We are a service company that maintains power lines in hill country. Crews carry insulator fittings, chain and hoists to the towers on foot, which is slow and hurts backs. We need a heavy-lift coaxial quadcopter drone, with four arms and two propellers on each, to carry these small, dense loads in an enclosed cargo space.

A crew of two brings it by van. The arms must fold and lock by hand without unplugging anything. Batteries and cargo must be changed without tools, and a damaged motor unit in the field with hand keys. We would build about 60 a year. This is a premium product: reliability comes before price, but money for tooling must be earned back at that number.

Our shop mills, turns, cuts and bends sheet, welds and prints plastics. Regular suppliers cast, forge, extrude, spin, mould rubber and plastics, laminate composites, and plate or coat.

| Need | Target or limit |
|---|---|
| Payload | 50 kg |
| Hover with full payload | 0.18 h (about 11 min), at about 18.5 kW |
| Battery voltage, for our chargers | 52 V nominal |
| Ready to fly, without cargo | 75 kg at most |
| Size with blades turning | 2.4 m square, 850 mm high |
| Cargo space | 14 litres; one item of 180 x 140 x 200 mm |
| Clearance under the craft | 75 mm at least |
| Hard landing | twice the loaded weight, on two feet |
| One rotor or one battery fails | controlled landing with payload |
| Sideways knock on an aerial's support | 20 N |
| Supply to the cargo space | 24 V, 4 A |
| Weather | showers, -10 to 40 °C |

## Design

## What 50 kg of steel asks for

I budget 56 kg for the craft with batteries and an empty box. A first tally of the pieces comes nearer 64 kg, so I size the structure for 64: (64 + 50) x 9.81 = 1,118 N.

I estimate 255 N per rotor at full speed after coaxial loss, so eight give 2,040 N, 1.8 times the loaded weight. The arm's load case is one pair at full thrust, 510 N. In the hard landing each of two feet takes 2 x 1,118 / 2 = 1,118 N.

If one rotor stops, its partner gives 255 N, the opposite arm is matched to it, and the other two arms give (1,118 - 510) / 2 = 304 N each, out of 510.

## Choosing the layout

| Choice | Taken | Rejected, and why |
|---|---|---|
| Propeller | 990 mm (39 inch) | 1,125 mm fills the 2.4 m square, but hover torque rises by about 14%, which takes still heavier motors. 813 mm needs 990/813 = 1.22 times the power |
| Cargo | box between the legs | On top, 50 kg must be lifted over the deck, 528 mm up. Below, the hatch's sill is at 203 mm |
| Batteries | two 11 kg packs | One 22 kg pack is a hard lift, and its failure drops the craft |
| Arm lock | union nut over a hinge | A bare hinge puts the arm's moment on a 14 mm tongue |

The rotor axes stand 806 mm from the centre. Neighbours are 1,140 mm apart, so their tips clear by 150 mm. The lower tips pass the legs by 24 mm; 40 inch blades would leave 11.

## Turning the rotors

Torque follows thrust. From 15 N m at 255 N, loaded hover needs 7.6 N m at the budget mass and 8.2 N m at 64 kg. The motor gives 8 N m continuously and 15 N m at peak, so loaded hover has no continuous reserve. At 80 rpm/V it drives the propeller directly, up to 3,500 rpm. Two 6902 bearings take the 255 N of thrust, small beside their static rating of about 2.2 kN. Six M4 screws clamp cap, propeller and adapter to the bell.

## Folding an arm without opening its wiring

At the joint the moment is 510 N x 0.497 m = 253 N m. A 14 mm tongue alone would see 253 / 0.014 = 18 kN. Instead, a captive nut with an M40 x 1.5 thread draws the sleeve's face against the spigot's 38 mm head, and the 8 mm hinge pin is meant to carry nothing in flight.

Tipping the faces apart takes 253 / 0.0185 = 13.7 kN. Drawn up to 100 N m with a 46 mm spanner and greased threads (factor about 0.15), the nut pulls 100 / (0.15 x 0.040) = 16.7 kN. That keeps them from tipping right over, but the forked face needs about 30 kN to stay shut all round, so its lower edge opens at full thrust. Dry threads would fall short, so grease is part of the service. A spring pawl in twelve notches stops the nut from running back more than 30 degrees. That is still 1.5 / 12 = 0.125 mm of slack, enough to lose the pull, so the pawl only keeps the arm on, and the crew checks the nut before each flight. That can't hold the pull in flight, so a joint with wider faces and an over-centre clamp, shut and secured by hand, must replace this one. It has to be sized to stay shut all round at full thrust, and may add mass.

The spigot's shank, 31.97 mm with a 22 mm bore, bends at 285 N m / 2,325 mm³ = 122 MPa at the root block's face, with the pawl's groove taken off. That is above the fatigue strength of 6061, about 95 MPa, so I take 7075, with about 160 MPa; fatigue at the head's 1.5 mm fillet has yet to be worked out. The 40 x 36 mm carbon tube sees 210 N m / 2,161 mm³ = 97 MPa where it leaves the sleeve.

The leads pass beside the pin in polyamide liners. They have 30 mm of slack, which an elastic cord draws back.

## Frame and legs

Two 3 mm plates, 60 mm apart, hold the four root blocks. Their mid-planes are 63 mm apart, so an arm's 285 N m becomes 4.5 kN of push and pull in the plates. Four M5 bolts per corner run through deck, block and belly plate into the leg socket, so one set of bolts holds arm and leg.

The legs splay by 21 degrees. In the hard landing the 32 x 28 mm tube sees 1,118 N x 0.148 m / 1,331 mm³ = 124 MPa at the socket's end.

## Box, packs and canopy

Four posts hang the box from M6 bolts that run up to the deck. The box's middle lies 25 mm ahead of the posts' middle, so at twice its weight each front post carries 56.5 x 9.81 x 2 x (135 / 220) / 2 = 340 N. Cargo is lashed to four eye bolts in a 15 mm floor, pocketed from below to a 3 mm skin. The power socket on the box's hood faces outward, where the cargo can't reach it, so two leads run on under the hood to a second socket in the box's ceiling. The cargo's plug goes in before the load.

Each pack drops onto a keyed socket in the deck. Two toggle catches draw the canopy onto a foam gasket. Cooling air enters at the corner covers, rises through slots in the deck and leaves at the canopy's back. Rain that runs down the canopy would enter the seven 12 mm outlets there, above the signal board, so a printed hood is glued over them. It is open below, where 142 x 11 mm gives the air 1,562 mm², about twice the outlets' 792 mm².

## Aerials outside the blades

The outer data aerial rises past the upper blades, so a boom between the two discs carries it 539 mm from the rotor's axis; its stalk clears the tips by 35 mm. A 20 N knock bends the 14 x 12 mm boom at 20 x 497 / 124 = 80 MPa, far below the 500 MPa or so at which its 7075 yields. I estimate that both booms ring outside the rotors' hover bands.

## Materials and processes at 60 a year

| Pieces | Material | Process, and what it asks |
|---|---|---|
| Plates | 6061 | laser, then drilled in a jig; flat shapes |
| Root blocks, leg sockets, motor mounts | 6061 | milled from block; cutter radii in the pockets |
| Spigots, root sleeves | 7075 | turned, then fork and tongue milled |
| Lock nuts | stainless 420 | turned from hexagon bar |
| Levers, hooks | stainless 420 | laser, hardened |
| Beams, box corner posts | 6063 | sawn from channel and extrusion |
| Box frames, panels | 5052 | laser; frames and side panels slide into slotted posts |
| Base drum and pan | 5052 | spun; round, with generous corners |
| Canopy, box hood | ASA | vacuum formed; draft and large radii |
| Corner covers, trays, elbows, vent hood | ASA | printed; no tool to pay off |
| Bus plates | copper | laser; flat, with pressed-in nuts |
| Feet | EPDM | moulded |

Bought: motors, propellers, speed controllers, packs, carbon tubes, connectors, avionics except the signal board, catches and fasteners.

## Current paths

Each pack feeds its own 400 A switch, then two stacked copper plates. Every speed controller has its own 150 A fuse and 8 AWG pair. At full thrust a pack gives about 8 x 125 / 2 = 500 A, within the switch's 600 A peak. The remote stop cuts all eight throttles in a buffer outside the flight controller.

## Building and servicing it

1. Bond and screw the arm tubes; pin each arm to its spigot; add nut, pawl and root block.
2. Wire and close the motor pods, then plug and clamp them on.
3. Fit bus, switches, radios and beams to the belly plate.
4. Set in the arms, each held by one tack screw; connect them, add the deck and bolt through into the leg sockets.
5. Add antennas and covers, hang the box, then fit avionics, packs and canopy.
6. Add the booms with the data aerials; fit the propellers last, after the motor and stop tests.

A pod comes off after its lever, two pinch screws and one locating screw; its plug parts as it slides. When folding, the front left arm goes first.

## Verdict on each target

| Target | Verdict |
|---|---|
| 50 kg payload | Missed for now, and to be tested with new motors; thrust is 1.8 times the loaded weight, but at 64 kg the motors hover at 8.2 N m, the front ones at a little more, against 8 N m continuous; heavier motors, rated for this hover at 40 °C, must replace them |
| 0.18 h, 18.5 kW | 4.14 kWh x 0.8 / 18.5 = 0.18 h at 56 kg. At 64 kg it takes 20.6 kW and lasts 0.16 h: missed unless mass comes out or larger propellers cut the power |
| 52 V | Met: 14 cells x 3.7 V = 51.8 V |
| 75 kg | Met on the 64 kg tally; to be weighed |
| 2.4 m square, 850 mm | Met: 2.13 m, and 753 mm with aerials upright |
| Cargo space | Met: about 16 litres; opening at least 212 x 164 mm |
| 75 mm clearance | Met: 85 mm under the altimeter |
| Hard landing | To be tested |
| Rotor or battery failure | Missed for now, and to be tested with larger supply parts; when one pack fails, the other must give 356 to 396 A at 52 V, and more as its voltage sags, through a 400 A path. At 64 kg that is 20,600 / (51.8 - 434 x 0.010) = 434 A, so socket, switch and leads must go up a size, set by a nearly empty pack, whose own contacts and protection must allow it too. When one rotor stops, six at best share the load: 1,118 / 6 = 186 N and 11 N m each, above 8 N m, so the new motors must bear that for a whole landing |
| 20 N on an aerial | To be tested |
| 24 V, 4 A | Met: 24 V, 5 A at a socket in the box's ceiling |
| Showers, temperature | Missed for now, and to be tested; a hood covers the canopy's outlets, but the other air openings are not sealed, and each needs a baffle that stops rain but passes the air. Those in the corner covers lie beside the lock nut, so their shape waits for the new arm lock. Temperature isn't shown: a loaded flight warms the packs by about 20 K, to 60 °C on a 40 °C day, and at -10 °C they give less; their cooling and preheating must be worked out |
| Folding and locking by hand | Missed in part: the arm swings by hand and stays plugged in, but the nut's 100 N m takes a 46 mm spanner |
| Tool-free changes, pod swap | Met: catches, straps and captive screws; keys for the pod |
| Cost | Not costed; whether the forming, moulding and extrusion tools pay back at 60 a year needs suppliers' prices |

One weak spot I can't accept: aluminium plates and steel nuts add mass, where carbon plates would cost more. At least 8 kg, and whatever the new motors, arm locks and supply parts add, must come out. Plates, motor mounts and box weigh only about 10 kg together, so a list of weights has to show where in the whole craft. What it can't find, propellers of up to 1,125 mm on longer arms must make up, with motors to suit: at 64 kg they would hover at 20.6 x 990 / 1,125 = 18.1 kW.

A weak spot I accept: the box reaches 50 kg only with dense goods.

Folding brings the circle through the rotor axes from 1,612 to about 1,203 mm, but the blades and the outer boom still stick out.

I don't accept the folded size yet: it is about 1.9 m square, and we must ask for the van's door and floor sizes. If it doesn't go in, the propellers and the outer boom must fold too.

Open points, not yet in the model that follows; all hold up its release:

- Arm locks: also before any test flight, loaded or empty.
- Motors and the supply from a single pack: also before any loaded test flight.
- Surplus weight, and rain protection at the air openings other than the canopy's.
- Rotor failure, pack temperatures, the spigot's fatigue, fit in the van, and tooling cost.

design.py (build123d, millimetres) builds the pieces and their assembly, and ends with product, the parts list, where each made piece names the folder of its shop programs. Its other words: bodies: what moves as one, the first standing still; joins: how the copies of a body hold; joints: a tree, each at 0 in the pose drawn; stops: copies that meet at the end of a range; couples: gears, screws, belts and cables; cables: drawn only; order: each copy with the way it comes from, and how far; show: about six seconds of the product at work; limbs: a latch, tab or flap that bends as part of its piece; carries: the load of its use; yearly: how many are made in a year; spec: the ratings, loads, sizes and flows of such a product; drives: what moves each axis; tools: tool points with their payload; balances: it walks, flies, swims or balances. Part 1 of 5:

FILE: design.py
"""Heavy-lift coaxial quadcopter: four folding arms, eight rotors, and a cargo box between four legs. The nose is at -y."""
from functools import cache
from math import acos, atan2, copysign, cos, degrees, hypot, radians, sin, sqrt, tan

from build123d import *


def face(at, out):
    """A place on a face, with its z pointing out of the metal."""
    return Location(Plane(origin=at, z_dir=out))


def around(radius, angles, z=0):
    return [(radius * cos(radians(a)), radius * sin(radians(a)), z) for a in angles]


def radial(radius, angles, z):
    return [face(at, (at[0], at[1], 0)) for at in around(radius, angles, z)]


def quad(x, y):
    return [(-x, -y), (x, -y), (x, y), (-x, y)]


UP, DOWN = (0, 0, 1), (0, 0, -1)
PITCH = {3: 0.5, 4: 0.7, 5: 0.8, 6: 1.0, 12: 1.0}  # M12 is the fine thread of panel fittings
TAP_DRILL = {3: 2.5, 4: 3.3, 5: 4.2, 6: 5.0, 12: 11.0}
CLEAR = {3: 3.4, 4: 4.5, 5: 5.5, 6: 6.6, 12: 12.5}
CLINCH = {3: (4.2, 6.3, 1.5), 4: (5.4, 7.9, 2), 6: (8.7, 11, 4)}  # self-clinching nuts: hole, body and height
HEAT_INSERT = {4: 5.6, 6: 8}  # the holes that brass heat-set inserts take
HEAT_INSERT_L, SINK_D = 8, 9.2
RUN_OUT = 3  # pitches of drilled hole under a blind thread
LEAD_IN, DRILL_POINT = 0.5, 118

# Legs and feet
LEG_SPLAY, LEG_R, LEG_REACH = 21, 239, 490
LEG_D, LEG_BORE, LEG_L = 32, 28, 461
LEG_PLUG_HEAD, LEG_PLUG_L = 4, 14  # spreads the tube's load over the sole
FOOT_D, FOOT_L, FOOT_EDGE, FOOT_RIM, FOOT_SOLE, FOOT_BORE = 40, 62, 8, 2, 8, 31
SOCKET_W, SOCKET_TAIL, SOCKET_CORNER, SOCKET_SHOULDER, SOCKET_END = 50, 50, 6, 35, 77
SOCKET_NECK_D, SOCKET_BORE, SOCKET_FLOOR = 42, 32.1, 17
SOCKET_SLIT, SLIT_SAW_D, SLIT_SAW_AT = 2, 63, (-33, -47)  # the slit runs on past the upper band
BAND_ID, BAND_OD, BAND_T, BAND_GAP, BAND_LUG, BAND_REACH, BAND_SCREW_R = 42.1, 47, 6, 3, 4.5, 31.5, 27.5
BAND_DROPS = (41, 75)
LEG_SCREWS = radial(SOCKET_NECK_D / 2, (-90, 0, 90), -63)

PLATE_T, PLATE_GAP = 3, 60
BELLY_Z = (LEG_REACH - FOOT_EDGE) * cos(radians(LEG_SPLAY)) + (FOOT_D / 2 - FOOT_EDGE) * sin(radians(LEG_SPLAY)) + FOOT_EDGE
FLOOR_Z = BELLY_Z + PLATE_T
ARM_Z = FLOOR_Z + PLATE_GAP / 2
DECK_Z = FLOOR_Z + PLATE_GAP + PLATE_T
DECK_X, DECK_Y, NOSE_Y, PLATE_CORNER = 209, 167, 200, 3
BEAM_FLANGE, BEAM_WALL, SIDE_BEAM_L, LOAD_BEAM_L, SIDE_BEAM_X = 20, 4, 260, 220, 207
BEAM_SCREW_IN, SIDE_BEAM_SCREWS, LOAD_BEAM_SCREWS, CORD_Y, CORD_HOLE = 13, (-118, -40, 40, 118), (-90, 90), 50, 4
SIDE_SCREW_XY = [(s * (SIDE_BEAM_X - BEAM_SCREW_IN), y) for s in (1, -1) for y in SIDE_BEAM_SCREWS]
LOAD_SCREW_XY = quad(LOAD_BEAM_SCREWS[1], DECK_Y - BEAM_SCREW_IN)
POST_XY, POST_D, POST_FLANGE_D, POST_FLANGE_T, POST_THREAD = quad(50, 110), 16, 26, 4, 16
SPACER_PILOT_D, SPACER_PILOT_L, SPACER_SEAT = 9.9, 2.5, 10.2
CONDUIT_Y, CONDUIT_D, CONDUIT_WALL, CONDUIT_HOLE = -130, 32, 1.5, 32.4
DECK_PORT_D, NOSE_PORT_D, NOSE_PORT_Y, GROMMET_LIP = 40, 25, -131, 2  # cable ways
DECK_WINDOW, DECK_WINDOW_X = (96, 150), 92  # lightening, under the packs
DECK_VENT, DECK_VENT_Y = (28, 6), (-100, -88, -76, -64, -52, 53, 65, 77, 101, 113, 125)  # air from the covers' inlets rises between the packs
FINGER_NOTCH = (15, 48)  # under each lock nut

# Arms, measured outward from the centre
ARM_ANGLES = {"front left": -135, "front right": -45, "rear right": 45, "rear left": 135}
FORWARD = (1, -1, -1, 1)  # the side of each arm that faces the nose
ROOT_R, ROTOR_R = 248, 806
TUBE_D, TUBE_BORE, TUBE_L, TUBE_SEAT = 40, 36, 314, 40.1
BLOCK_L, BLOCK_W, BLOCK_BORE, BLOCK_CHAMFER, BLOCK_SCREW_X = 58, 50, 32, 1, -31
BLOCK_BOLTS = [(x, y) for x in (-12, -50) for y in (-20, 20)]
BLOCK_SCREWS = [face((BLOCK_SCREW_X, s * BLOCK_W / 2, 0), (0, s, 0)) for s in (-1, 1)]
# Two dowels in line clock each spigot in its block, and locate block, plates and leg socket; a sunk screw holds the arm until the bolts go in
DOWEL_D, DOWEL_LS, DOWEL_SEAT, DOWEL_FIT, DOWEL_HOLE, TACK_X, TACK_THREAD = 6, (22, 28), 5.98, 6.02, 6.1, -47, 10
SHANK_D, SHANK_BORE, SHANK_L, BLOCK_WAY_D = 31.97, 22, 54, 25
HEAD_FILLET = 1.5  # eases the nut's pull and the arm's moment from the head into the shank; the nut's flange is chamfered as much
# The nut is a union nut: its flange pulls on the spigot's head and its thread on the sleeve, so that in flight the pin carries nothing.
# As in any tube union, six threads are engaged; at full thrust they bear under a third of their yield. It is drawn up to 100 N m
LOCK_D, LOCK_PITCH, LOCK_THREAD_L, LOCK_TRAVEL, HEAD_D = 40, 1.5, 10, 36, 38
PIVOT_X, PIVOT_Y, PIN_D, PIN_SEAT, PIN_L, FOLD = 52, 9.5, 8, 8.03, 26, 90  # the knuckle under the nut
FORK_END, FORK_CORNER, FORK_GAP = PIVOT_X + PIVOT_Y, 10, 14.05
TONGUE_W, TONGUE_T, TONGUE_PLAY, TONGUE_BORE = 16, 13.95, 0.3, 8.2
WAY_D, WAY_Y, WAY_LINER, LINER_PLAY = 18, -7.6, 1, 0.1  # the cables' way past the pin, lined with polyamide
NUT_AF, NUT_L, NUT_CHAMFER = 46, 40, 2
NUT_BORE, NUT_THREAD, NUT_FLANGE, NUT_FLANGE_BORE = 40.1, (22, 34.5), 5, 32.2
# A spring pawl in a groove under the shank ratchets over the notches in the nut's back while the nut is drawn up, and stops it from running back;
# to undo the nut, a finger presses the pawl in from below
PAWL_W, PAWL_T, PAWL_HEEL, PAWL_BEND_R, PAWL_BEND, PAWL_FREE = 9.6, 0.8, -42, 180, 12, 2
PAWL_TOOTH_W, PAWL_TAPER, PAWL_GROOVE_W, PAWL_FLOOR, PAWL_GROOVE_END = 3.6, (27, 34), 10, 14.3, 34
PAWL_ROOT, PAWL_PRESSED = 9, 6.2  # pressed in, its free end swings so far about this place
NUT_NOTCHES, NUT_NOTCH_D, NUT_NOTCH_R, NUT_NOTCH_DEPTH = 12, 5, 17.3, 2
NUT_RAMP, NUT_RAMP_L = 45, 7  # one flank of each notch is a ramp, on the side that meets the pawl as the right-hand thread tightens
SLEEVE_R = ROOT_R + FORK_END
SEAT_L, GROOVE, GROOVE_D, RING_BORE, RING_CORD = 15, (11, 13), 37.7, 37.5, 1.5
SLEEVE_D, SLEEVE_L, SLEEVE_FLOOR, COLLAR_D, COLLAR = 46, 85, 25, 52, (51, 75)
SLEEVE_CONE, FLOOR_FILLET = 3, 1.2  # ease the arm's moment from the socket into the neck
TUBE_R = SLEEVE_R + SLEEVE_FLOOR
TUBE_SCREW_AT, SPOT_D, SLEEVE_SPOT = (15, 37), 11, 22.2
# A hook under the collar swings onto a post on the lower plate and keeps the arm folded
HOOK_X, HOOK_SPOT, HOOK_R, HOOK_SLOT, HOOK_SHUT, EAR_W, EAR_ROOT = SLEEVE_FLOOR + TUBE_SCREW_AT[1], 25.3, 27, 7.6, 55, 12, (18, 44)
HOOK_SIDE = [(0, -6), (-20, -10), (-31, -9), (-36, -3), (-36, 3), (-33, 10), (-24, 9), (-14, 4), (0, 6)]
HOOK_POST = (FORK_END - HOOK_R * sin(radians(HOOK_SHUT)), 2 * PIVOT_Y + HOOK_X - HOOK_R * cos(radians(HOOK_SHUT)))
INSERT_D, INSERT_BORE, INSERT_L, INSERT_MOUTH = 35.9, 24, 60, (32, 9)
TIP_D, TIP_L, TIP_FLOOR, TIP_SPIGOT_D, TIP_SPIGOT_L, TIP_BORE = SLEEVE_D, 50, 4, 35.96, 28, 28
TIP_R = TUBE_R + TUBE_L + TIP_FLOOR


def tube_screws(radius, start=0, way=1, top=True):
    """Radial screws through sleeve, tube and insert, from the tube's end at start."""
    sides = [face((start + way * x, s * radius, 0), (0, s, 0)) for x in TUBE_SCREW_AT for s in (-1, 1)]
    return sides + [face((start + way * TUBE_SCREW_AT[1], 0, radius), UP)] * top


SLEEVE_SCREWS = tube_screws(SLEEVE_SPOT, SLEEVE_FLOOR)
TIP_SCREWS = tube_screws(SLEEVE_SPOT, -TIP_FLOOR, -1, top=False)

# Motor mount, about the rotor axis at the height of the arm
BARREL_D, BARREL_BORE, BARREL_TOP = 66, 58, 33
MOUNT_W, MOUNT_H, MOUNT_END, MOUNT_BLEND = 50, 46, TIP_R - ROTOR_R, 8
MOUNT_SOCKET_D, MOUNT_SOCKET_L, MOUNT_WAY_D = 36, 31, 26
ARM_SOCKET_L, COUPLING_FLANGE_D, COUPLING_FLANGE_T, COUPLING_PINS, POWER_PIN_D = 22, 32, 1, quad(5.5, 5.5), 6  # the pod plugs in as it is pushed on
BAY, BAY_W, BAY_TOP, BAY_CORNER = (-114.5, -8), 44, 20, 7.5  # the controllers' bay, open to the barrel
PINCH_LUG, PINCH_LUG_Z, MOUNT_SLIT = (-150, -128), -28, 3
PINCH_SCREWS = [face((x, MOUNT_W / 2, -22.5), (0, 1, 0)) for x in (-144, -134)]
PINCH_HEAD, PINCH_DEPTH = (7.5, 15), 36
WEB_X = (MOUNT_END + MOUNT_SOCKET_L + BAY[0]) / 2  # the wall between socket and bay
LID, LID_T, LID_SCREW_XY, LID_REBATE = (-123, -24.5), 2, [(WEB_X, y) for y in (-19, 19)], 2.1  # its outer end slides under the pad's rim
PAD_D, PAD_T, PAD_SPIGOT_D, PAD_SPIGOT_L, PAD_BORE, PAD_FLOOR = 70, 12, 57.95, 12, 50, 6
PAD_ANGLES, PAD_SCREW_IN, PAD_PORT_X, PAD_PORT_D = (-115, -50, 50, 115), 7, 14.5, 20
PAD_SCREWS = radial(BARREL_D / 2, PAD_ANGLES, BARREL_TOP - PAD_SCREW_IN) + radial(BARREL_D / 2, PAD_ANGLES, PAD_SCREW_IN - MOUNT_H / 2)
ESC, ESC_AT, ESC_SCREW_X, ESC_BASE = (80, 40, 20), (-67, -1), (-85, -63), 8
ESC_TERMINAL, ESC_TERMINAL_X, ESC_CANS, ESC_OUTLET = (12, 24), -6, (10, 22), (14, 19)
PHASE_PLUG_D, PHASE_PLUG_L, PHASE_PINS, PHASE_PIN_L = 19, 14, around(4.6, (90, 210, 330)), 10
ESC_SCREWS = [face((x, s * MOUNT_W / 2, ESC_AT[1]), (0, s, 0)) for s in (-1, 1) for x in ESC_SCREW_X]
LAMP_PORT_X, LAMP_PORT_D, LAMP_SOCKET_D = -51, 10.5, 10
LAMP_PORTS = [face((LAMP_PORT_X, s * MOUNT_W / 2, ESC_AT[1]), (0, s, 0)) for s in (-1, 1)]
VENT_X, VENT_Z, VENT_D, VENT_DEPTH = -111, 14, 7, 11
LINER_D, LINER_BORE, LINER_L = VENT_D, 5, 5  # silicone bushes where a coaxial lead passes an edge
VENTS = [face((VENT_X, s * MOUNT_W / 2, VENT_Z), (0, s, 0)) for s in (-1, 1)]
BRACKET_TAPS, BRACKET_THREAD = [face((WEB_X, -MOUNT_W / 2, z), (0, -1, 0)) for z in (-7, 17)], 9
PLUG_D, PLUG_H, PLUG_NOSE, PLUG_AXIS = 16, 17, 16, 10
CLIP_W, CLIP_X, CLIP_LAMP, CLIP_SCREW_Z = 28, 48, (41, -5), 6
CLIP_SIDE = [(31, -16), (40, -16), (CLIP_X, -9), (CLIP_X, 22), (44, 26), (31, 26)]
LATCH_X, LATCH_L, LATCH_T, LATCH_HUB, LATCH_PIN_D, LATCH_PLAY, LATCH_OPEN = -139, 76, 2.5, 16, 6, 0.15, 90
LATCH_HOOK, LATCH_SLOT = ROTOR_R + LATCH_X - (TIP_R - TIP_FLOOR - TUBE_SCREW_AT[0]), 8
LATCH_THROW = 3  # the slot lies so far off the pivot: a wedge of 5 degrees that draws the pod home and locks itself
LATCH_TAIL, LATCH_STOP, STOP_PIN_D, STOP_PIN_L, WAVE_T = (13, 8), (-6, -11), 4, 12, 0.5
CLOCK_HOLE_D = 5.1  # takes the tip of the screw that keeps the motors upright

# Motors and propellers, measured from the motor's base
MOTOR_D, MOTOR_H, CAN, MOTOR_PCD, MOTOR_LEAD_R, BOOT_D, BOOT_L = 126, 62, (12, 43), 40, 16.5, 14, 4
SLOTS, POLES, STACK, SHAFT_D = 36, 42, (15, 39), 15
FLUX_RING = (120, 124)  # bore and diameter of the steel ring in the bell that closes the magnets' circuit
BEARING_D, BEARING_W, BEARING_Z = 28, 7, (3, 37)  # 6902
MOTOR_BOLTS = around(MOTOR_PCD / 2, (45, 135, 225, 315))
ADAPTER_D, ADAPTER_T, PILOT_D, PILOT_L, SHAFT_PILOT = 35, 12, 9.96, 7, 2
HUB_D, HUB_T, HUB_BORE, HUB_BOLTS = 36, 8, 10, around(11.5, range(0, 360, 60))  # propeller hub: 10 bore, six M4 on a 23 circle
CAP_D, CAP_T = 34, 4
PROP_D = 990  # 39 inch: the lower tips pass the legs by 24
BLADE = [(12, 30, 0, 7.4), (28, 30, 1, 7.2), (55, 36, 12, 7), (90, 58, 23, 8), (130, 81, 22, 8), (170, 87, 19.5, 7.5), (230, 81, 15.5, 6.5),
         (300, 69, 12.5, 5.2), (375, 54, 10, 4), (440, 37, 8.5, 2.8), (478, 22, 8, 1.9), (PROP_D / 2, 7, 8, 1)]  # radius, chord, pitch angle, thickness
UPPER_BLADES, LOWER_BLADES = (157, 142, 82, 147), (129, 84, 110, 129)  # degrees from +x
UPPER_TURN = (1, -1, 1, -1)  # anticlockwise from above

# Canopy and covers
GASKET_T, GASKET_W, GASKET_SQUEEZE = 4, 7, 1.5  # closed-cell EPDM foam, which two toggle catches draw the canopy into
CANOPY_Z = DECK_Z + GASKET_T - GASKET_SQUEEZE
CANOPY_X, CANOPY_Y, CANOPY_DRAFT, CANOPY_WALL, CANOPY_EDGE, SHOULDER_R, CROWN_R = SIDE_BEAM_X, 165, 4, 2, 7, 24, 60
CANOPY_ROWS = [(22, CANOPY_X, 102, 142, 161), (CANOPY_Y, 205, 96, 158, 126)]  # y, half width at the rim, shoulder height, crown's half width, height
CANOPY_VENT_X, CANOPY_VENT_Z, CANOPY_VENT_D = range(-60, 61, 20), 100, 12  # air outlets in the back
VENT_HOOD_W, VENT_HOOD_WALL = 148, 3
VENT_HOOD, VENT_HOOD_ROOM = [(-18, 0), (16, 0), (6, 14), (-18, 14)], [(-19, -1), (13, -1), (4.5, 11), (-19, 11)]  # up and out from the outlets
CATCH_W, CATCH, CATCH_T, CATCH_BASE, CATCH_SCREW_Y, CATCH_PIVOT, BAIL_W, BAIL_WIRE = 18, (-58, -8), 10, 2, (-46, -18), (-26, 6.5), 24, 2.5  # measured up from the deck
KEEPER_Z, KEEPER_W, KEEPER_L, KEEPER_T, KEEPER_SCREW_Y, KEEPER_SADDLE = 22, 14, 28, 3, (0, 9), (-9, 5)
COVER_PLAN = [(38, -160), (38, -180), (70, -223), (78, -228), (165, -228), (174, -226), (234, -166), (216, -130), (150, -130)]
COVER_EAVES, COVER_RIDGE = (89, 88, 81, 81, 81, 81, 78, 80, 96), [(84, -176, 102), (128, -176, 102), (84, -160, 103), (132, -156, 102)]
COVER_WALL, COVER_EDGE, ARCH_R, NOTCH, NOTCH_X = 2.4, 3, 28, (14, 22), 161
COVER_BOSSES, BOSS_D, BOSS_H = [(48, -183), (173, -220), (225.5, -165)], 14, 28
COVER_SCREW_XY = [(sx * x, sy * y) for sx, sy in ((-1, 1), (1, 1), (1, -1), (-1, -1)) for x, y in COVER_BOSSES]
COVER_VENT = (24, 68, 10, 9)  # across the arm, height, width, depth of the slot
FINGER_SCALLOP = (27, 50, 20)  # beside the nut, across from the notch in the plate: across the arm, height, diameter

# Antennas
HOUSING_W, HOUSING_H, HOUSING_FLANGE, HOUSING_DEPTH, HOUSING_BODY_W, HOUSING_BEVEL = 70, 66, 17, 32, 46, 7
HOUSING_BAY, HOUSING_BAY_CORNER, HOUSING_AXIS, HOUSING_PORT = (34, 50, 25), 6, 16, 25
HOUSING_SCREWS = [(x, y + HOUSING_H / 2 - 3) for x, y in quad(29, 20)]
HOUSING_SEAM_Z, SEAM_W, SEAM_DEPTH, HOUSING_HOLE = 53, 1, 0.6, 29
WHIP_L, PUCK_D, PUCK_H, PUCK_X = 221, 68, 25, -94
# The booms ring at 51 Hz, and at 25 and 100 Hz: outside the rotors' 32 to 43 turns and 63 to 87 blades a second in hover
INNER_BOOM_D, OUTER_BOOM_D, BOOM_WALL, BOOM_RISE, BOOM_PLAY, BOOM_GRIP = 12, 14, 1, 5, 0.1, 14
INNER_BOOM_L, BOOM_FOOT_X, BOOM_FOOT_Z, BOOM_FOOT_TOP = 279, -17.5, 33.5, 42.5
BOOM_FOOT_PLAN, BOOM_BANDS, BOOM_BAND = ((-26, 8), (-22, 10)), (60, 140, 220), (13.2, 10)
OUTER_BOOM_L, OUTER_BOOM_SWEEP, OUTER_BOOM_X, OUTER_BOOM_Z = 500, 10.5, -105.5, 12  # carries the outer antenna clear of the blades
BRACKET_X, BRACKET_W, BRACKET_T, BRACKET_EDGE, BRACKET_FLOOR, PUCK_WAY, PUCK_WAY_XY = -108.5, 32, 27, 3, 10, 6, (-109, -29.5)
BRACKET_SEAT = 14.5  # the boom is set in epoxy
ELBOW_WALL, ELBOW_H, ELBOW_EDGE, ELBOW_TOP, ELBOW_REACH, ELBOW_SEAT, ELBOW_DEPTH, ELBOW_PLAY = 3, 25, 2, 14, 14, 13.1, 17, 0.2
STALK_D, STALK_SPIGOT_D, STALK_SPIGOT_L, STALK_WAY_D, SHORT_STALK, LONG_STALK = 18, 12.9, 11, 9, 67, 95
STALK_BORE, STALK_FLOOR, STALK_CAP_T, STALK_CAP_D, STALK_CAP_L = 16, 2, 2, 15.9, 6
SMA_D, SMA_PITCH, SMA_HOLE, SMA_THREAD, SMA_AF, SMA_NUT_T, SMA_TAIL = 6.35, 0.706, 6.5, 15, 8, 2, 10  # SMA bulkhead jack, 1/4-36
AERIAL_KNEE, AERIAL_TIP_L, AERIAL_LEAN = 36, 56, 14

# Cargo box, about its own middle
BOX_Y, BOX_W, BOX_L, BOX_BEVEL = -25, 296, 314, (22, 12)
BOX_Z, BOX_FLOOR_T, BOX_WALL_H, BOX_TOP_T, BOX_SKIRT = 165, 15, 200, 5, 9
BOX_TOP_Z = BOX_Z + BOX_FLOOR_T + BOX_WALL_H + BOX_TOP_T
FLOOR_POCKETS, FLOOR_POCKET, FLOOR_SKIN = quad(71, 74), (100, 132, 10), 3
EYE_XY = quad(131, 90)  # the load is lashed to four eye bolts
TOP_WINDOW, TOP_WINDOW_Y = (220, 130, 12), 20  # lightening, under the hood
CORNER_SCREW_XY, CORNER_THREAD = quad(136, 143), 14
FRAME_Y, FRAME_T, SIDE_X, PANEL_T, SLOT_DEPTH, SLOT_PLAY = 150, 4, 144, 2, 4, 0.15
CORNER_IN = (BOX_W / 2 - BOX_BEVEL[0], 128)  # where the corner post ends, along the front and along the side
WINDOW = (106, 112, -77, 25, 31, 87)  # half widths below and above; sill, step and head
PANEL_W, PANEL_H, PANEL_SCREWS = 248, 198, quad(118, 93)
FRAME_LINE, SIDE_LINE_Y, LINE_W, LINE_DEPTH = (234, 180, 8), -55, 0.4, 0.3  # grooves round the window and down each side
FERRULE_HOLE, FERRULE_SHANK, FERRULE_D, FERRULE_H, KNOB_D, KNOB_H, KNOB_REACH = 5.5, 5.54, 10, 5, 13, 7, 8  # the hatch's captive hand screws
STRAP_W, STRAP_Y, STRAP_SCREW_Z = 55, 62, (-88, 88)
HOOD_W, HOOD_L, HOOD_Y, HOOD_H, HOOD_WALL, HOOD_DRAFT, HOOD_CORNER, HOOD_EDGE = 290, 282, 12, 30, 2, 10, 48, 6
HANDLE_L, HANDLE_W, HANDLE_H, HANDLE_EDGE, HANDLE_Y, HANDLE_FEET, HANDLE_LIFT = 200, 20, 12, 3, -141, (-82, 82), 9
POWER_SOCKET_XY, CARGO_SOCKET_XY, DATA_SOCKET_XY = (-31, -106), (-85, -106), (-116, -138)
SOCKET_NOSE, BOX_PLUG_D, STRAIGHT_PLUG_L, ANGLE_PLUG_AXIS, ANGLE_PLUG_NOSE = 8, 15, 27, 12, 22
DRUM_D, DRUM_H, PAN_H, BASE_Z, SPUN_T, SPUN_R, SPUN_PLAY = 285, 47, 37, 92, 1.5, 4, 0.2
DRUM_SCREW_XY, PAN_SCREW_Z, PAN_ANGLES = [p[:2] for p in around(124, (0, 180))] + [(0, 124), (0, -70)], 31.5, (0, 90, 180)
SERVICE_ANGLE, SERVICE_Z, RADAR_XY = -70, 15, (75, -90)
HORN_X, HORN_Z, HORN_W, HORN_H, HORN_BACK, HORN_LIP = 70, 158, 76, 38, 24, 17
HORN_NOSE, HORN_CORNER, HORN_BAY, HORN_WINDOW, HORN_WINDOW_Y = (54, 32, 56), 3, (47, 25, 53), (40, 22), -54
HORN_BAY_CORNER, HORN_WINDOW_CORNER, HORN_WAY_D = 5.5, 3.5, 8  # the cutters' corners
HORN_SCREWS, LIDAR_SCREWS = (-28, 28), (-14, 14)
LIDAR_SCREW_Y, LIDAR_LEAD_Z = -46, -5

# Supply and avionics
PACK, PACK_X, PACK_BEVEL, PACK_EDGE, PACK_HANDLE = (160, 300, 118), 112, (38, 29), 6, (110, 70, 24)  # 5.5 litres; the handle's span, grip and height
TRAY_T, TRAY_LIP, TRAY_GUARD, TRAY_WALL, TRAY_PLAY, TRAY_SCREW_XY = 8, 14, 40, 2.4, 0.4, quad(62, 92)
TRAY_SEAT, BELT_W, BELT_T, BELT_Y, BELT_CHANNEL = 3, 25, 1.5, (-70, 70), 2.5
TRAY_WINDOWS = [((0, 20), (106, 96)), ((-118, 10), (44, 76)), ((118, 10), (44, 76))]
TRAY_GUIDE, TRAY_GUIDE_W, TRAY_GUIDE_Y = [(-1, 0), (6.5, 0), (6.5, 4.5), (9.3, 8), (9.1, 10), (-1, 22)], 8, 18  # wedges that centre the canopy
BELT_X, TRAY_Y = (size / 2 + TRAY_PLAY + TRAY_WALL for size in PACK[:2])
INLET_X, INLET_BODY, INLET_DROP, INLET_SCREW_Y, POLE_Y, POLE_L = 173, (24, 52), 14, (-32, 32), 11, 11
BUS_D, BUS_BORE, BUS_T, BUS_STUD_R, BUS_POST_R, BUS_PASS_D, BUS_LIFTS = 116, 40, 4, 48, 32, 16, (14, 35)
BUS_STUDS, BUS_POSTS = range(0, 360, 45), [22.5 + a for a in range(0, 360, 90)]
MAIN_ANGLES, PAYLOAD_ANGLE = (180, 0), -90
HEAVY_ANGLES = [*ARM_ANGLES.values(), *MAIN_ANGLES]
LUG_ANGLES = [*HEAVY_ANGLES, PAYLOAD_ANGLE]
POLE_D = (11, 12)
LUG_T, LUG_AXIS, LUG_END, LUG_W, TWIN_LUG_W = 2.5, 4.5, 24, 15, 19
EYELET_D, EYELET_HOLE, EYELET_T, EYELET_NECK_W = 12, 6.4, 0.8, 3.4  # crimp ring terminal M6 for the payload supply's 1.5 mm2 leads
EYELET_BARREL_D, EYELET_BARREL, EYELET_SLEEVE_D, EYELET_SLEEVE = 4, (10.2, 15), 4.9, (11, 21.5)  # from its screw
ARM_FUSE = ((10.5, 56), (-14, 14), (-6, 2 * LUG_AXIS))  # about its screw
BUS_COVER_R, BUS_COVER_H, BUS_COVER_WALL, BUS_COVER_BOSS, BUS_COVER_GAPS = 77, 51, 2, 12, (30, 22)
BUS_COVER_XY = [p[:2] for p in around(BUS_COVER_R - BUS_COVER_BOSS / 2 - 1, BUS_POSTS)]
SWITCH, SWITCH_X = (56, 56, 52), 116
REGULATOR, REGULATOR_XY = (32, 44, 18), [(-21, 122), (21, 122)]
RADIO, RADIO_XY = (40, 56, 20), [(-163, -62), (163, -62)]
RECEIVER, RECEIVER_XY, FUSE, FUSE_XY = (40, 56, 14), (163, 62), (36, 24, 32), (0, -97)
MODULE_SCREW_IN = 5
PILOT, PILOT_Y, DAMPER_H = (44, 94, 17), -76, 10
DAMPER_XY = [(x, y + PILOT_Y) for x, y in quad(17, 42)]
BOARD, BOARD_CORNER, BOARD_Y, BOARD_T, BOARD_LIFT = (50, 124), 3, 89, 1.6, 8
BOARD_HOLES = [(x, y) for x in (-21, 21) for y in (-54, 0, 54)]
BOARD_PLUGS = {"front left": (-8, -55), "front right": (8, -55), "rear left": (-8, -46), "rear right": (8, -46), "left switch": (-18, -36), "right switch": (18, -36),
               "pilot": (0, -8), "arming": (0, 1), "left radio": (-18, 11), "right radio": (18, 11), "left supply": (-8, 55), "right supply": (8, 55)}
BELLY_PORTS = [(-74, -131), (-104, -137)]
MODULES = [(SWITCH, (-SWITCH_X, 0)), (SWITCH, (SWITCH_X, 0)), *((REGULATOR, p) for p in REGULATOR_XY), *((RADIO, p) for p in RADIO_XY),
           (RECEIVER, RECEIVER_XY), (FUSE, FUSE_XY)]
MODULE_SCREW_XY = [(x + s * (size[0] / 2 - MODULE_SCREW_IN), y) for size, (x, y) in MODULES for s in (-1, 1)]
ROOT_PLANS = [Rot(0, 0, a) * Pos(ROOT_R, 0) for a in ARM_ANGLES.values()]
BOLT_XY, DOWEL_XY, TACK_XY, HOOK_POST_XY = ([tuple((root * Pos(*p)).position)[:2] for root in ROOT_PLANS for p in points]
                                            for points in (BLOCK_BOLTS, [(BLOCK_SCREW_X, 0)], [(TACK_X, 0)], [HOOK_POST]))
INSULATOR_XY = [p[:2] for turn in (0, 45) for p in around(BUS_POST_R, [a + turn for a in BUS_POSTS])]
HOUSING_XY = [(0, -DECK_Y - HOUSING_AXIS), (0, DECK_Y + HOUSING_AXIS)]


# ---------------------------------------------------------------- features that many pieces share
def outline(points, plane=Plane.XY, corner=0):
    with BuildSketch(plane) as sketch:
        with BuildLine():
            Polyline(*points, close=True)
        make_face()
        if corner:
            fillet(sketch.vertices(), corner)
    return sketch.sketch


def box(xs, ys, zs, mode=Mode.ADD):
    with Locations((min(xs), min(ys), min(zs))):
        Box(abs(xs[1] - xs[0]), abs(ys[1] - ys[0]), abs(zs[1] - zs[0]), align=Align.MIN, mode=mode)


def both(size):
    return -size / 2, size / 2


def boss(places, d, height):
    with Locations(*places):
        Cylinder(d / 2, height, align=(Align.CENTER, Align.CENTER, Align.MIN))


def drill(places, d, depth, above=0):
    with Locations(*(p * Pos(0, 0, above) for p in places)):
        Cylinder(d / 2, depth + above, align=(Align.CENTER, Align.CENTER, Align.MAX), mode=Mode.SUBTRACT)


def drill_blind(places, d, depth, above=0):
    """A hole that ends in the drill's point."""
    drill(places, d, depth, above)
    with Locations(*(p * Pos(0, 0, -depth) for p in places)):
        Cone(0, d / 2, d / 2 / tan(radians(DRILL_POINT / 2)), align=(Align.CENTER, Align.CENTER, Align.MAX), mode=Mode.SUBTRACT)


def tap_blind(places, size, depth):
    drill(places, size, depth)
    drill(places, TAP_DRILL[size], depth + RUN_OUT * PITCH[size])


def on(points, z, out=UP):
    return [face((p[0], p[1], z), out) for p in points]


def ring(bore, d, low, high, edge=0):
    """Radius and height round a ring, with its outer edges broken."""
    rim = [(d / 2 - edge, low), (d / 2, low + edge), (d / 2, high - edge), (d / 2 - edge, high)] if edge else [(d / 2, low), (d / 2, high)]
    return [(bore / 2, low), *rim, (bore / 2, high)]


def about_z(profile, mode=Mode.ADD):
    revolve(outline(profile, Plane.XZ), Axis.Z, mode=mode)


def about_x(profile, mode=Mode.ADD):
    revolve(outline([(x, r) for r, x in profile]), Axis.X, mode=mode)


def four_ways(quarter):
    """A whole outline from its front right quarter."""
    half = quarter + [(x, -y) for x, y in reversed(quarter)]
    return half + [(-x, -y) for x, y in half]


# ---------------------------------------------------------------- centre frame
PLATE_EDGE = (COVER_PLAN[5][0] - COVER_PLAN[5][1]) / sqrt(2) - ROOT_R  # from the root block


def flat_lower_plate():
    with BuildSketch() as sketch:
        add(outline(four_ways([(53, -NOSE_Y), *COVER_PLAN[2:-1], (DECK_X, COVER_PLAN[-1][1])]), corner=PLATE_CORNER))
        with Locations(*ROOT_PLANS):
            SlotCenterPoint((Vector(EAR_ROOT) + Vector(HOOK_POST)) / 2, HOOK_POST, EAR_W)
            with Locations((PLATE_EDGE, 0)):
                RectangleRounded(2 * FINGER_NOTCH[0], FINGER_NOTCH[1], 6, mode=Mode.SUBTRACT)
        for points, d in ((BOLT_XY, CLEAR[5]), (POST_XY, SPACER_SEAT), (SIDE_SCREW_XY + LOAD_SCREW_XY + COVER_SCREW_XY + INSULATOR_XY + BUS_COVER_XY + HOOK_POST_XY, CLEAR[4]),
                          (MODULE_SCREW_XY, CLEAR[3]), (BELLY_PORTS, CLEAR[12]), (HOUSING_XY, HOUSING_HOLE), ([(0, CONDUIT_Y)], CONDUIT_HOLE)):
            with Locations(*points):
                Circle(d / 2, mode=Mode.SUBTRACT)
    return sketch.sketch


def make_lower_plate():
    with BuildPart() as part:
        extrude(flat_lower_plate(), PLATE_T)
        drill(on(DOWEL_XY, PLATE_T), DOWEL_HOLE, PLATE_T)
        with Locations(*on(TACK_XY, 0, DOWN)):
            CounterSinkHole(CLEAR[4] / 2, SINK_D / 2, PLATE_T, 90)
    return part.part


DECK_TAPS = (DAMPER_XY + [(x, y + BOARD_Y) for x, y in BOARD_HOLES] + [(s * INLET_X, y) for s in (-1, 1) for y in INLET_SCREW_Y]
             + [(s * PACK_X + x, y) for s in (-1, 1) for x, y in TRAY_SCREW_XY])


def flat_upper_plate():
    with BuildSketch() as sketch:
        RectangleRounded(2 * DECK_X, 2 * DECK_Y, 2 * PLATE_CORNER)
        with PolarLocations(ROOT_R - BLOCK_L / 2, 4, 45):
            RectangleRounded(BLOCK_L, BLOCK_W + 6, PLATE_CORNER)
        for points, d in ((BOLT_XY, CLEAR[5]), (POST_XY, CLEAR[6]), (SIDE_SCREW_XY + LOAD_SCREW_XY, CLEAR[4]), ([(0, 0)], DECK_PORT_D), ([(0, NOSE_PORT_Y)], NOSE_PORT_D)):
            with Locations(*points):
                Circle(d / 2, mode=Mode.SUBTRACT)
        with Locations((-DECK_WINDOW_X, 0), (DECK_WINDOW_X, 0)):
            RectangleRounded(*DECK_WINDOW, 12, mode=Mode.SUBTRACT)
        with Locations((-INLET_X, 0), (INLET_X, 0)):
            RectangleRounded(INLET_BODY[0] + 0.6, INLET_BODY[1] + 0.6, 2, mode=Mode.SUBTRACT)
        with Locations(*((0, y) for y in DECK_VENT_Y)):
            SlotOverall(*DECK_VENT, mode=Mode.SUBTRACT)
    return sketch.sketch


def make_upper_plate():
    with BuildPart() as part:
        extrude(flat_upper_plate(), PLATE_T)
        drill(on(DECK_TAPS, PLATE_T), 3, PLATE_T)
        drill(on(DOWEL_XY, PLATE_T), DOWEL_HOLE, PLATE_T)
    return part.part


BEAM_SECTION = [(0, 0), (BEAM_FLANGE, 0), (BEAM_FLANGE, BEAM_WALL), (BEAM_WALL, BEAM_WALL), (BEAM_WALL, PLATE_GAP - BEAM_WALL),
                (BEAM_FLANGE, PLATE_GAP - BEAM_WALL), (BEAM_FLANGE, PLATE_GAP), (0, PLATE_GAP)]
WEB_SCREWS = [face((x, 0, z), (0, -1, 0)) for x, z in HOUSING_SCREWS]
WEB_PORT = [face((0, 0, PLATE_GAP / 2), (0, -1, 0))]
CATCH_FRAME = Location(Plane.XZ) * Pos(0, PLATE_GAP + PLATE_T)  # on the side beam's face, level with the deck
CATCH_HOLES = [CATCH_FRAME * Pos(0, y) for y in CATCH_SCREW_Y]
CORD_HOLES = [face((s * CORD_Y, 0, PLATE_GAP / 2), (0, -1, 0)) for s in (-1, 1)]


def flange_screws(along):
    points = [(x, BEAM_SCREW_IN) for x in along]
    return on(points, PLATE_GAP) + on(points, 0, DOWN)


def make_side_beam():
    with BuildPart() as part:
        extrude(outline(BEAM_SECTION, Plane.YZ), SIDE_BEAM_L / 2, both=True)
        drill(flange_screws(SIDE_BEAM_SCREWS), 4, BEAM_WALL)
        drill(CATCH_HOLES, 3, BEAM_WALL)
        drill(CORD_HOLES, CORD_HOLE, BEAM_WALL)
    return part.part


def make_load_beam():
    with BuildPart() as part:
        extrude(outline(BEAM_SECTION, Plane.YZ), LOAD_BEAM_L / 2, both=True)
        drill(flange_screws(LOAD_BEAM_SCREWS) + WEB_SCREWS, 4, BEAM_WALL)
        drill(WEB_PORT, HOUSING_PORT, BEAM_WALL)
    return part.part


SPACER_PILOT = [(SPACER_PILOT_D / 2 - LEAD_IN, -SPACER_PILOT_L), (SPACER_PILOT_D / 2, LEAD_IN - SPACER_PILOT_L), (SPACER_PILOT_D / 2, 0)]


def make_spacer():
    with BuildPart() as part:
        about_z([(CLEAR[6] / 2, -SPACER_PILOT_L), *SPACER_PILOT, *ring(CLEAR[6], POST_D, 0, PLATE_GAP, LEAD_IN)[1:]])
    return part.part


def above_and_below(x, z):
    return on([(x, 0)], z) + on([(x, 0)], -z, DOWN)


BLOCK_DOWELS, BLOCK_TACK = above_and_below(BLOCK_SCREW_X, PLATE_GAP / 2), on([(TACK_X, 0)], -PLATE_GAP / 2, DOWN)


def make_root_block():
    with BuildPart() as part:
        box((-BLOCK_L, 0), both(BLOCK_W), both(PLATE_GAP))
        about_x([(0, -BLOCK_L), (BLOCK_WAY_D / 2, -BLOCK_L), (BLOCK_WAY_D / 2, -SHANK_L), (BLOCK_BORE / 2, -SHANK_L), (BLOCK_BORE / 2, -BLOCK_CHAMFER),
                 (BLOCK_BORE / 2 + BLOCK_CHAMFER, 0), (0, 0)], Mode.SUBTRACT)
        drill(on(BLOCK_BOLTS, PLATE_GAP / 2), CLEAR[5], PLATE_GAP)
        drill(BLOCK_SCREWS, CLEAR[5], BLOCK_W / 2)
        drill(BLOCK_DOWELS, DOWEL_SEAT, PLATE_GAP / 2)
        tap_blind(BLOCK_TACK, 4, TACK_THREAD)
    return part.part


# ---------------------------------------------------------------- folding joint and arm
HEAD_X, FORK_FLOOR = LOCK_TRAVEL + NUT_FLANGE, PIVOT_X - TONGUE_W / 2
SPIGOT_OUTSIDE = [(SHANK_D / 2 - LEAD_IN, -SHANK_L), (SHANK_D / 2, LEAD_IN - SHANK_L), (SHANK_D / 2, HEAD_X), (HEAD_D / 2, HEAD_X),
                  (HEAD_D / 2, FORK_END - LEAD_IN), (HEAD_D / 2 - LEAD_IN, FORK_END)]
SHANK_SCREWS = [p * Pos(0, 0, (SHANK_D - BLOCK_W) / 2) for p in BLOCK_SCREWS]
SHANK_DOWELS = above_and_below(BLOCK_SCREW_X, SHANK_D / 2)


def make_root_spigot():
    with BuildPart() as part:
        about_x([(SHANK_BORE / 2, -SHANK_L), *SPIGOT_OUTSIDE, (0, FORK_END), (0, FORK_FLOOR), (SHANK_BORE / 2, FORK_FLOOR)])
        fillet(part.edges().filter_by(GeomType.CIRCLE).filter_by_position(Axis.X, HEAD_X - 0.1, HEAD_X + 0.1).sort_by(SortBy.RADIUS)[0], HEAD_FILLET)
        box((FORK_FLOOR, FORK_END), both(HEAD_D + 2), both(FORK_GAP), Mode.SUBTRACT)
        with BuildSketch():  # the corner that the sleeve swings round
            with Locations((FORK_END - FORK_CORNER, HEAD_D / 2 - FORK_CORNER)):
                Rectangle(2 * FORK_CORNER, 2 * FORK_CORNER, align=Align.MIN)
                Circle(FORK_CORNER, mode=Mode.SUBTRACT)
        extrude(amount=HEAD_D, both=True, mode=Mode.SUBTRACT)
        drill([face((PIVOT_X, PIVOT_Y, HEAD_D / 2), UP)], PIN_SEAT, HEAD_D)
        drill(SHANK_SCREWS, 5, SHANK_D / 2, above=1)
        drill(SHANK_DOWELS, DOWEL_FIT, SHANK_D / 2, above=1)
        with BuildSketch(Plane.XY.offset(-PAWL_FLOOR)):
            SlotCenterPoint((0, 0), (PAWL_GROOVE_END, 0), PAWL_GROOVE_W)
            Rectangle(SHANK_L, PAWL_GROOVE_W, align=(Align.MAX, Align.CENTER))
        extrude(amount=PAWL_FLOOR - SHANK_D / 2, mode=Mode.SUBTRACT)
    return part.part


def liner(hole, length):
    with BuildPart() as part:
        about_x(ring(hole - 2 * WAY_LINER, hole - LINER_PLAY, 0, length))
    return part.part


def make_spigot_liner():
    with BuildPart() as part:
        add(Pos(-SHANK_L, 0, 0) * liner(SHANK_BORE, SHANK_L + FORK_FLOOR))
        drill(SHANK_SCREWS, CLEAR[5], SHANK_D / 2)  # room for the screws' tips
    return part.part


PAWL_REACH = radians(PAWL_BEND) * (PAWL_BEND_R + PAWL_T / 2)


def flat_lock_pawl():
    side = [(PAWL_HEEL, PAWL_W / 2), (PAWL_TAPER[0], PAWL_W / 2), (PAWL_TAPER[1], PAWL_TOOTH_W / 2), (PAWL_REACH, PAWL_TOOTH_W / 2)]
    with BuildSketch() as sketch:
        add(outline([(x, -y) for x, y in side] + side[::-1]))
        with Locations((BLOCK_SCREW_X, 0)):
            Circle(DOWEL_HOLE / 2, mode=Mode.SUBTRACT)
    return sketch.sketch


def make_lock_pawl():
    """Its flat heel is bonded in the groove, so that it stays there while the root block goes on; beyond the block it curves up."""
    with BuildPart() as part:
        box((PAWL_HEEL, 0), both(PAWL_W), (0, PAWL_T))
        revolve(part.faces().sort_by(Axis.X)[-1], Axis((0, 0, PAWL_BEND_R + PAWL_T), (0, -1, 0)), PAWL_BEND)
        extrude(flat_lock_pawl(), PAWL_W, mode=Mode.INTERSECT)
    return part.part


NUT_CORNER, NUT_CORE = NUT_AF / 2 / cos(radians(30)), LOCK_D - LOCK_PITCH
NUT_CHAMFERS = [(NUT_AF / 2 - LEAD_IN, 0), (NUT_CORNER + LEAD_IN, NUT_CHAMFER), (NUT_CORNER + LEAD_IN, NUT_L - NUT_CHAMFER), (NUT_AF / 2 - LEAD_IN, NUT_L)]
NUT_MOUTH = [(NUT_BORE / 2 + 1, NUT_L), (NUT_BORE / 2, NUT_L - 1), (NUT_BORE / 2, NUT_THREAD[1])]
NUT_FLOOR = [(NUT_CORE / 2, NUT_FLANGE), (NUT_FLANGE_BORE / 2 + HEAD_FILLET, NUT_FLANGE), (NUT_FLANGE_BORE / 2, NUT_FLANGE - HEAD_FILLET), (NUT_FLANGE_BORE / 2, 0)]
NUT_NOTCH = [Vector(NUT_NOTCH_R, 0) - Vector(NUT_RAMP_L, 0).rotate(Axis.Z, NUT_RAMP), Vector(NUT_NOTCH_R, 0)]  # from inside the bore, up the ramp


def make_lock_nut():
    with BuildPart() as part:
        with BuildSketch(Plane.YZ):
            RegularPolygon(NUT_CORNER, 6)
        extrude(amount=NUT_L)
        about_x([*NUT_CHAMFERS, *NUT_MOUTH, (LOCK_D / 2, NUT_THREAD[1]), (LOCK_D / 2, NUT_THREAD[0]), (NUT_CORE / 2, NUT_THREAD[0]), *NUT_FLOOR], Mode.INTERSECT)
        with BuildSketch(Plane.YZ):
            with PolarLocations(0, NUT_NOTCHES):
                SlotCenterPoint((NUT_NOTCH[0] + NUT_NOTCH[1]) / 2, NUT_NOTCH[1], NUT_NOTCH_D)
        extrude(amount=NUT_NOTCH_DEPTH, mode=Mode.SUBTRACT)
    return part.part


TONGUE_CENTRE = PIVOT_X - FORK_END + TONGUE_PLAY
SLEEVE_OUTSIDE = [(HEAD_D / 2, 0), (LOCK_D / 2, (LOCK_D - HEAD_D) / 2), (LOCK_D / 2, SEAT_L), (SLEEVE_D / 2, SEAT_L + SLEEVE_CONE), (SLEEVE_D / 2, COLLAR[0] - 3),
                  (COLLAR_D / 2, COLLAR[0]), (COLLAR_D / 2, COLLAR[1]), (SLEEVE_D / 2, COLLAR[1] + 3), (SLEEVE_D / 2, SLEEVE_L - LEAD_IN), (SLEEVE_D / 2 - LEAD_IN, SLEEVE_L)]
SLEEVE_INSIDE = [(TUBE_SEAT / 2 + LEAD_IN, SLEEVE_L), (TUBE_SEAT / 2, SLEEVE_L - LEAD_IN), (TUBE_SEAT / 2, SLEEVE_FLOOR), (0, SLEEVE_FLOOR)]
HOOK_SEAT = on([(HOOK_X, 0)], -HOOK_SPOT, DOWN)


def make_root_sleeve():
    with BuildPart() as part:
        about_x([(0, 0), *SLEEVE_OUTSIDE, *SLEEVE_INSIDE])
        fillet(part.edges().filter_by(GeomType.CIRCLE).filter_by_position(Axis.X, SLEEVE_FLOOR - 0.1, SLEEVE_FLOOR + 0.1), FLOOR_FILLET)
        about_x(ring(GROOVE_D, SLEEVE_D, *GROOVE), Mode.SUBTRACT)
        with BuildSketch():  # tongue
            with Locations((TONGUE_CENTRE, PIVOT_Y)):
                Circle(TONGUE_W / 2)
                Rectangle(-TONGUE_CENTRE, TONGUE_W, align=(Align.MIN, Align.CENTER))
            with Locations((PIVOT_X - FORK_END, PIVOT_Y)):
                Circle(TONGUE_BORE / 2, mode=Mode.SUBTRACT)
        extrude(amount=TONGUE_T / 2, both=True)
        drill([face((0, WAY_Y, 0), (-1, 0, 0))], WAY_D, SLEEVE_FLOOR)
        drill(SLEEVE_SCREWS + HOOK_SEAT, SPOT_D, 0, above=6)
        drill(SLEEVE_SCREWS, CLEAR[5], 5)
        drill(HOOK_SEAT, 5, 8)
    return part.part


def flat_fold_hook():
    """Stowed, it points to the root; its jaw opens toward +y."""
    with BuildSketch() as sketch:
        add(outline(HOOK_SIDE[::-1], corner=2))
        Circle(LATCH_HUB / 2)
        Circle(LATCH_PIN_D / 2 + LATCH_PLAY, mode=Mode.SUBTRACT)
        SlotArc(CenterArc((0, 0), HOOK_R, 145, 35, mode=Mode.PRIVATE), HOOK_SLOT, mode=Mode.SUBTRACT)
    return sketch.sketch


def make_fold_hook():
    with BuildPart() as part:
        extrude(flat_fold_hook(), LATCH_T / 2, both=True)
    return part.part


def make_arm_tube():
    """Both sleeves are bonded on in a jig that holds the clock holes level with the tongue."""
    with BuildPart() as part:
        about_x(ring(TUBE_BORE, TUBE_D, 0, TUBE_L, FLOOR_FILLET))
        drill(tube_screws(TUBE_D / 2) + tube_screws(TUBE_D / 2, TUBE_L, -1, top=False), CLEAR[5], 5, above=1)
    return part.part


INSERT_BELL = [(INSERT_MOUTH[0] / 2, 0), (INSERT_BORE / 2, INSERT_MOUTH[1])]

def make_crush_insert():
    with BuildPart() as part:
        about_x(ring(INSERT_BORE, INSERT_D, 0, INSERT_L, LEAD_IN)[1:] + INSERT_BELL[::-1])
        drill(tube_screws(INSERT_D / 2), 5, 8, above=1)
    return part.part


TIP_OUTSIDE = [(TIP_D / 2 - LEAD_IN, -TIP_L), (TIP_D / 2, LEAD_IN - TIP_L), (TIP_D / 2, 0), (TIP_SPIGOT_D / 2, 0),
               (TIP_SPIGOT_D / 2, TIP_SPIGOT_L - 1), (TIP_SPIGOT_D / 2 - 1, TIP_SPIGOT_L)]
TIP_INSIDE = [(TIP_BORE / 2, TIP_SPIGOT_L), (TIP_BORE / 2, -TIP_FLOOR), (TUBE_SEAT / 2, -TIP_FLOOR), (TUBE_SEAT / 2, LEAD_IN - TIP_L), (TUBE_SEAT / 2 + LEAD_IN, -TIP_L)]

CLOCK_HOLES = [face((LATCH_X - MOUNT_END, s * TIP_SPIGOT_D / 2, 0), (0, s, 0)) for s in (-1, 1)]


def make_tip_sleeve():
    with BuildPart() as part:
        about_x(TIP_OUTSIDE + TIP_INSIDE)
        drill(TIP_SCREWS, SPOT_D, 0, above=3)
        drill(TIP_SCREWS, CLEAR[5], 4)
        drill(CLOCK_HOLES, CLOCK_HOLE_D, 6, above=1)
    return part.part


COUPLING_X = TIP_SPIGOT_L + COUPLING_FLANGE_T  # where socket and plug meet, from the tip sleeve's shoulder
COUPLING_PLACES = [face((COUPLING_X, y, z), (1, 0, 0)) for y, z in COUPLING_PINS]


def make_arm_socket():
    r, back = (TIP_BORE - LINER_PLAY) / 2, TIP_SPIGOT_L - ARM_SOCKET_L
    with BuildPart() as part:
        about_x([(0, back), (r - LEAD_IN, back), (r, back + LEAD_IN), (r, TIP_SPIGOT_L), (COUPLING_FLANGE_D / 2, TIP_SPIGOT_L), (COUPLING_FLANGE_D / 2, COUPLING_X), (0, COUPLING_X)])
        drill(COUPLING_PLACES, POWER_PIN_D, 16)
    return part.part


def make_pod_plug():
    r, back = (MOUNT_WAY_D - LINER_PLAY) / 2, BAY[0] - MOUNT_END
    with BuildPart() as part:
        about_x([(0, COUPLING_X), (COUPLING_FLANGE_D / 2, COUPLING_X), (COUPLING_FLANGE_D / 2, MOUNT_SOCKET_L), (r, MOUNT_SOCKET_L), (r, back - LEAD_IN), (r - LEAD_IN, back), (0, back)])
        boss([place * Pos(0, 0, -15) for place in COUPLING_PLACES], POWER_PIN_D, 15)
    return part.part


# ---------------------------------------------------------------- motor pod
LATCH_PIVOTS = [face((LATCH_X, s * MOUNT_W / 2, 0), (0, s, 0)) for s in (-1, 1)]
LATCH_STOPS = [face((LATCH_X + LATCH_STOP[0], s * MOUNT_W / 2, LATCH_STOP[1]), (0, s, 0)) for s in (-1, 1)]
CLIP_SCREW = radial(BARREL_D / 2, [0], CLIP_SCREW_Z)
STOP_PIN_SEAT, STOP_PIN_DEPTH, LID_THREAD = 3.98, 7, 7
LAMP_STUD = (6, HEAT_INSERT_L)


def mount_plan():
    with BuildSketch() as sketch:
        with Locations(Rot(0, 0, 180)):
            Circle(BARREL_D / 2)
        Rectangle(-MOUNT_END, MOUNT_W, align=(Align.MAX, Align.CENTER))
        fillet(sketch.vertices().filter_by_position(Axis.X, -BARREL_D / 2, -1), MOUNT_BLEND)
    return sketch.sketch


def controller_bay():
    with BuildSketch(Plane.XY.offset(-MOUNT_H / 2)) as sketch:
        with Locations((sum(BAY) / 2, 0)):
            RectangleRounded(BAY[1] - BAY[0], BAY_W, BAY_CORNER)
    return sketch.sketch


def make_motor_mount():
    low = -MOUNT_H / 2
    with BuildPart() as part:
        extrude(mount_plan(), MOUNT_H / 2, both=True)
        boss([Pos(0, 0, MOUNT_H / 2) * Rot(0, 0, 180)], BARREL_D, BARREL_TOP - MOUNT_H / 2)
        box(PINCH_LUG, both(MOUNT_W), (PINCH_LUG_Z, low))
        revolve(outline([(0, low), (BARREL_BORE / 2 + LEAD_IN, low), (BARREL_BORE / 2, low + LEAD_IN), (BARREL_BORE / 2, BARREL_TOP - LEAD_IN),
                         (BARREL_BORE / 2 + LEAD_IN, BARREL_TOP), (0, BARREL_TOP)], Plane.YZ), Axis.Z, mode=Mode.SUBTRACT)
        extrude(controller_bay(), BAY_TOP - low, mode=Mode.SUBTRACT)
        about_x([(0, MOUNT_END), (MOUNT_SOCKET_D / 2 + LEAD_IN, MOUNT_END), (MOUNT_SOCKET_D / 2, MOUNT_END + LEAD_IN), (MOUNT_SOCKET_D / 2, MOUNT_END + MOUNT_SOCKET_L),
                 (MOUNT_WAY_D / 2, MOUNT_END + MOUNT_SOCKET_L), (MOUNT_WAY_D / 2, BAY[0] + 1), (0, BAY[0] + 1)], Mode.SUBTRACT)
        box((MOUNT_END, BAY[0] + 1), both(MOUNT_SLIT), (PINCH_LUG_Z, 1 - MOUNT_SOCKET_D / 2), Mode.SUBTRACT)
        drill(PINCH_SCREWS, *PINCH_HEAD)
        drill(PINCH_SCREWS, CLEAR[4], MOUNT_W / 2)
        tap_blind(PINCH_SCREWS, 4, PINCH_DEPTH + 1)
        tap_blind(on(LID_SCREW_XY, low, DOWN), 3, LID_THREAD)
        drill(PAD_SCREWS, CLEAR[4], 6, above=1)
        drill(ESC_SCREWS, CLEAR[3], 4)
        drill(LAMP_PORTS, LAMP_PORT_D, 4)
        drill(VENTS, VENT_D, VENT_DEPTH)
        tap_blind(BRACKET_TAPS, 4, BRACKET_THREAD)
        drill(LATCH_PIVOTS, 5, 9)
        drill(LATCH_STOPS, STOP_PIN_SEAT, STOP_PIN_DEPTH + 1)
        drill(CLIP_SCREW, 4, 6, above=1)
    return part.part


def flat_mount_lid():
    with BuildSketch() as sketch:
        with Locations((sum(LID) / 2, 0)):
            RectangleRounded(LID[1] - LID[0], MOUNT_W, 2)
        Circle(BARREL_D / 2 + 0.3, mode=Mode.SUBTRACT)
        with Locations(*LID_SCREW_XY):
            Circle(CLEAR[3] / 2, mode=Mode.SUBTRACT)
        with Locations((sum(LID) / 2, 0)), GridLocations(8, 0, 9, 1):
            SlotOverall(12, 3, rotation=90, mode=Mode.SUBTRACT)  # cooling slots
    return sketch.sketch


def make_mount_lid():
    with BuildPart() as part:
        extrude(flat_mount_lid(), LID_T)
    return part.part


PAD_END = -PAD_T - PAD_SPIGOT_L
PAD_OUTSIDE = [(PAD_SPIGOT_D / 2 - LEAD_IN, PAD_END), (PAD_SPIGOT_D / 2, PAD_END + LEAD_IN), (PAD_SPIGOT_D / 2, -PAD_T), (BARREL_D / 2, -PAD_T), (BARREL_D / 2, LID_REBATE - PAD_T),
               (PAD_D / 2, LID_REBATE - PAD_T), (PAD_D / 2, -LEAD_IN), (PAD_D / 2 - LEAD_IN, 0)]
PAD_TAPS, PAD_PORT = radial(PAD_SPIGOT_D / 2, PAD_ANGLES, -PAD_T - PAD_SCREW_IN), on([(PAD_PORT_X, 0)], 0)


def make_motor_pad():
    with BuildPart() as part:
        about_z([*PAD_OUTSIDE, (0, 0), (0, -PAD_FLOOR), (PAD_BORE / 2, -PAD_FLOOR), (PAD_BORE / 2, PAD_END)])
        drill(on(MOTOR_BOLTS, 0), CLEAR[5], PAD_FLOOR)
        drill(PAD_PORT, PAD_PORT_D, PAD_FLOOR)  # passes the phase plug
        drill(PAD_TAPS, 4, 6, above=1)
    return part.part
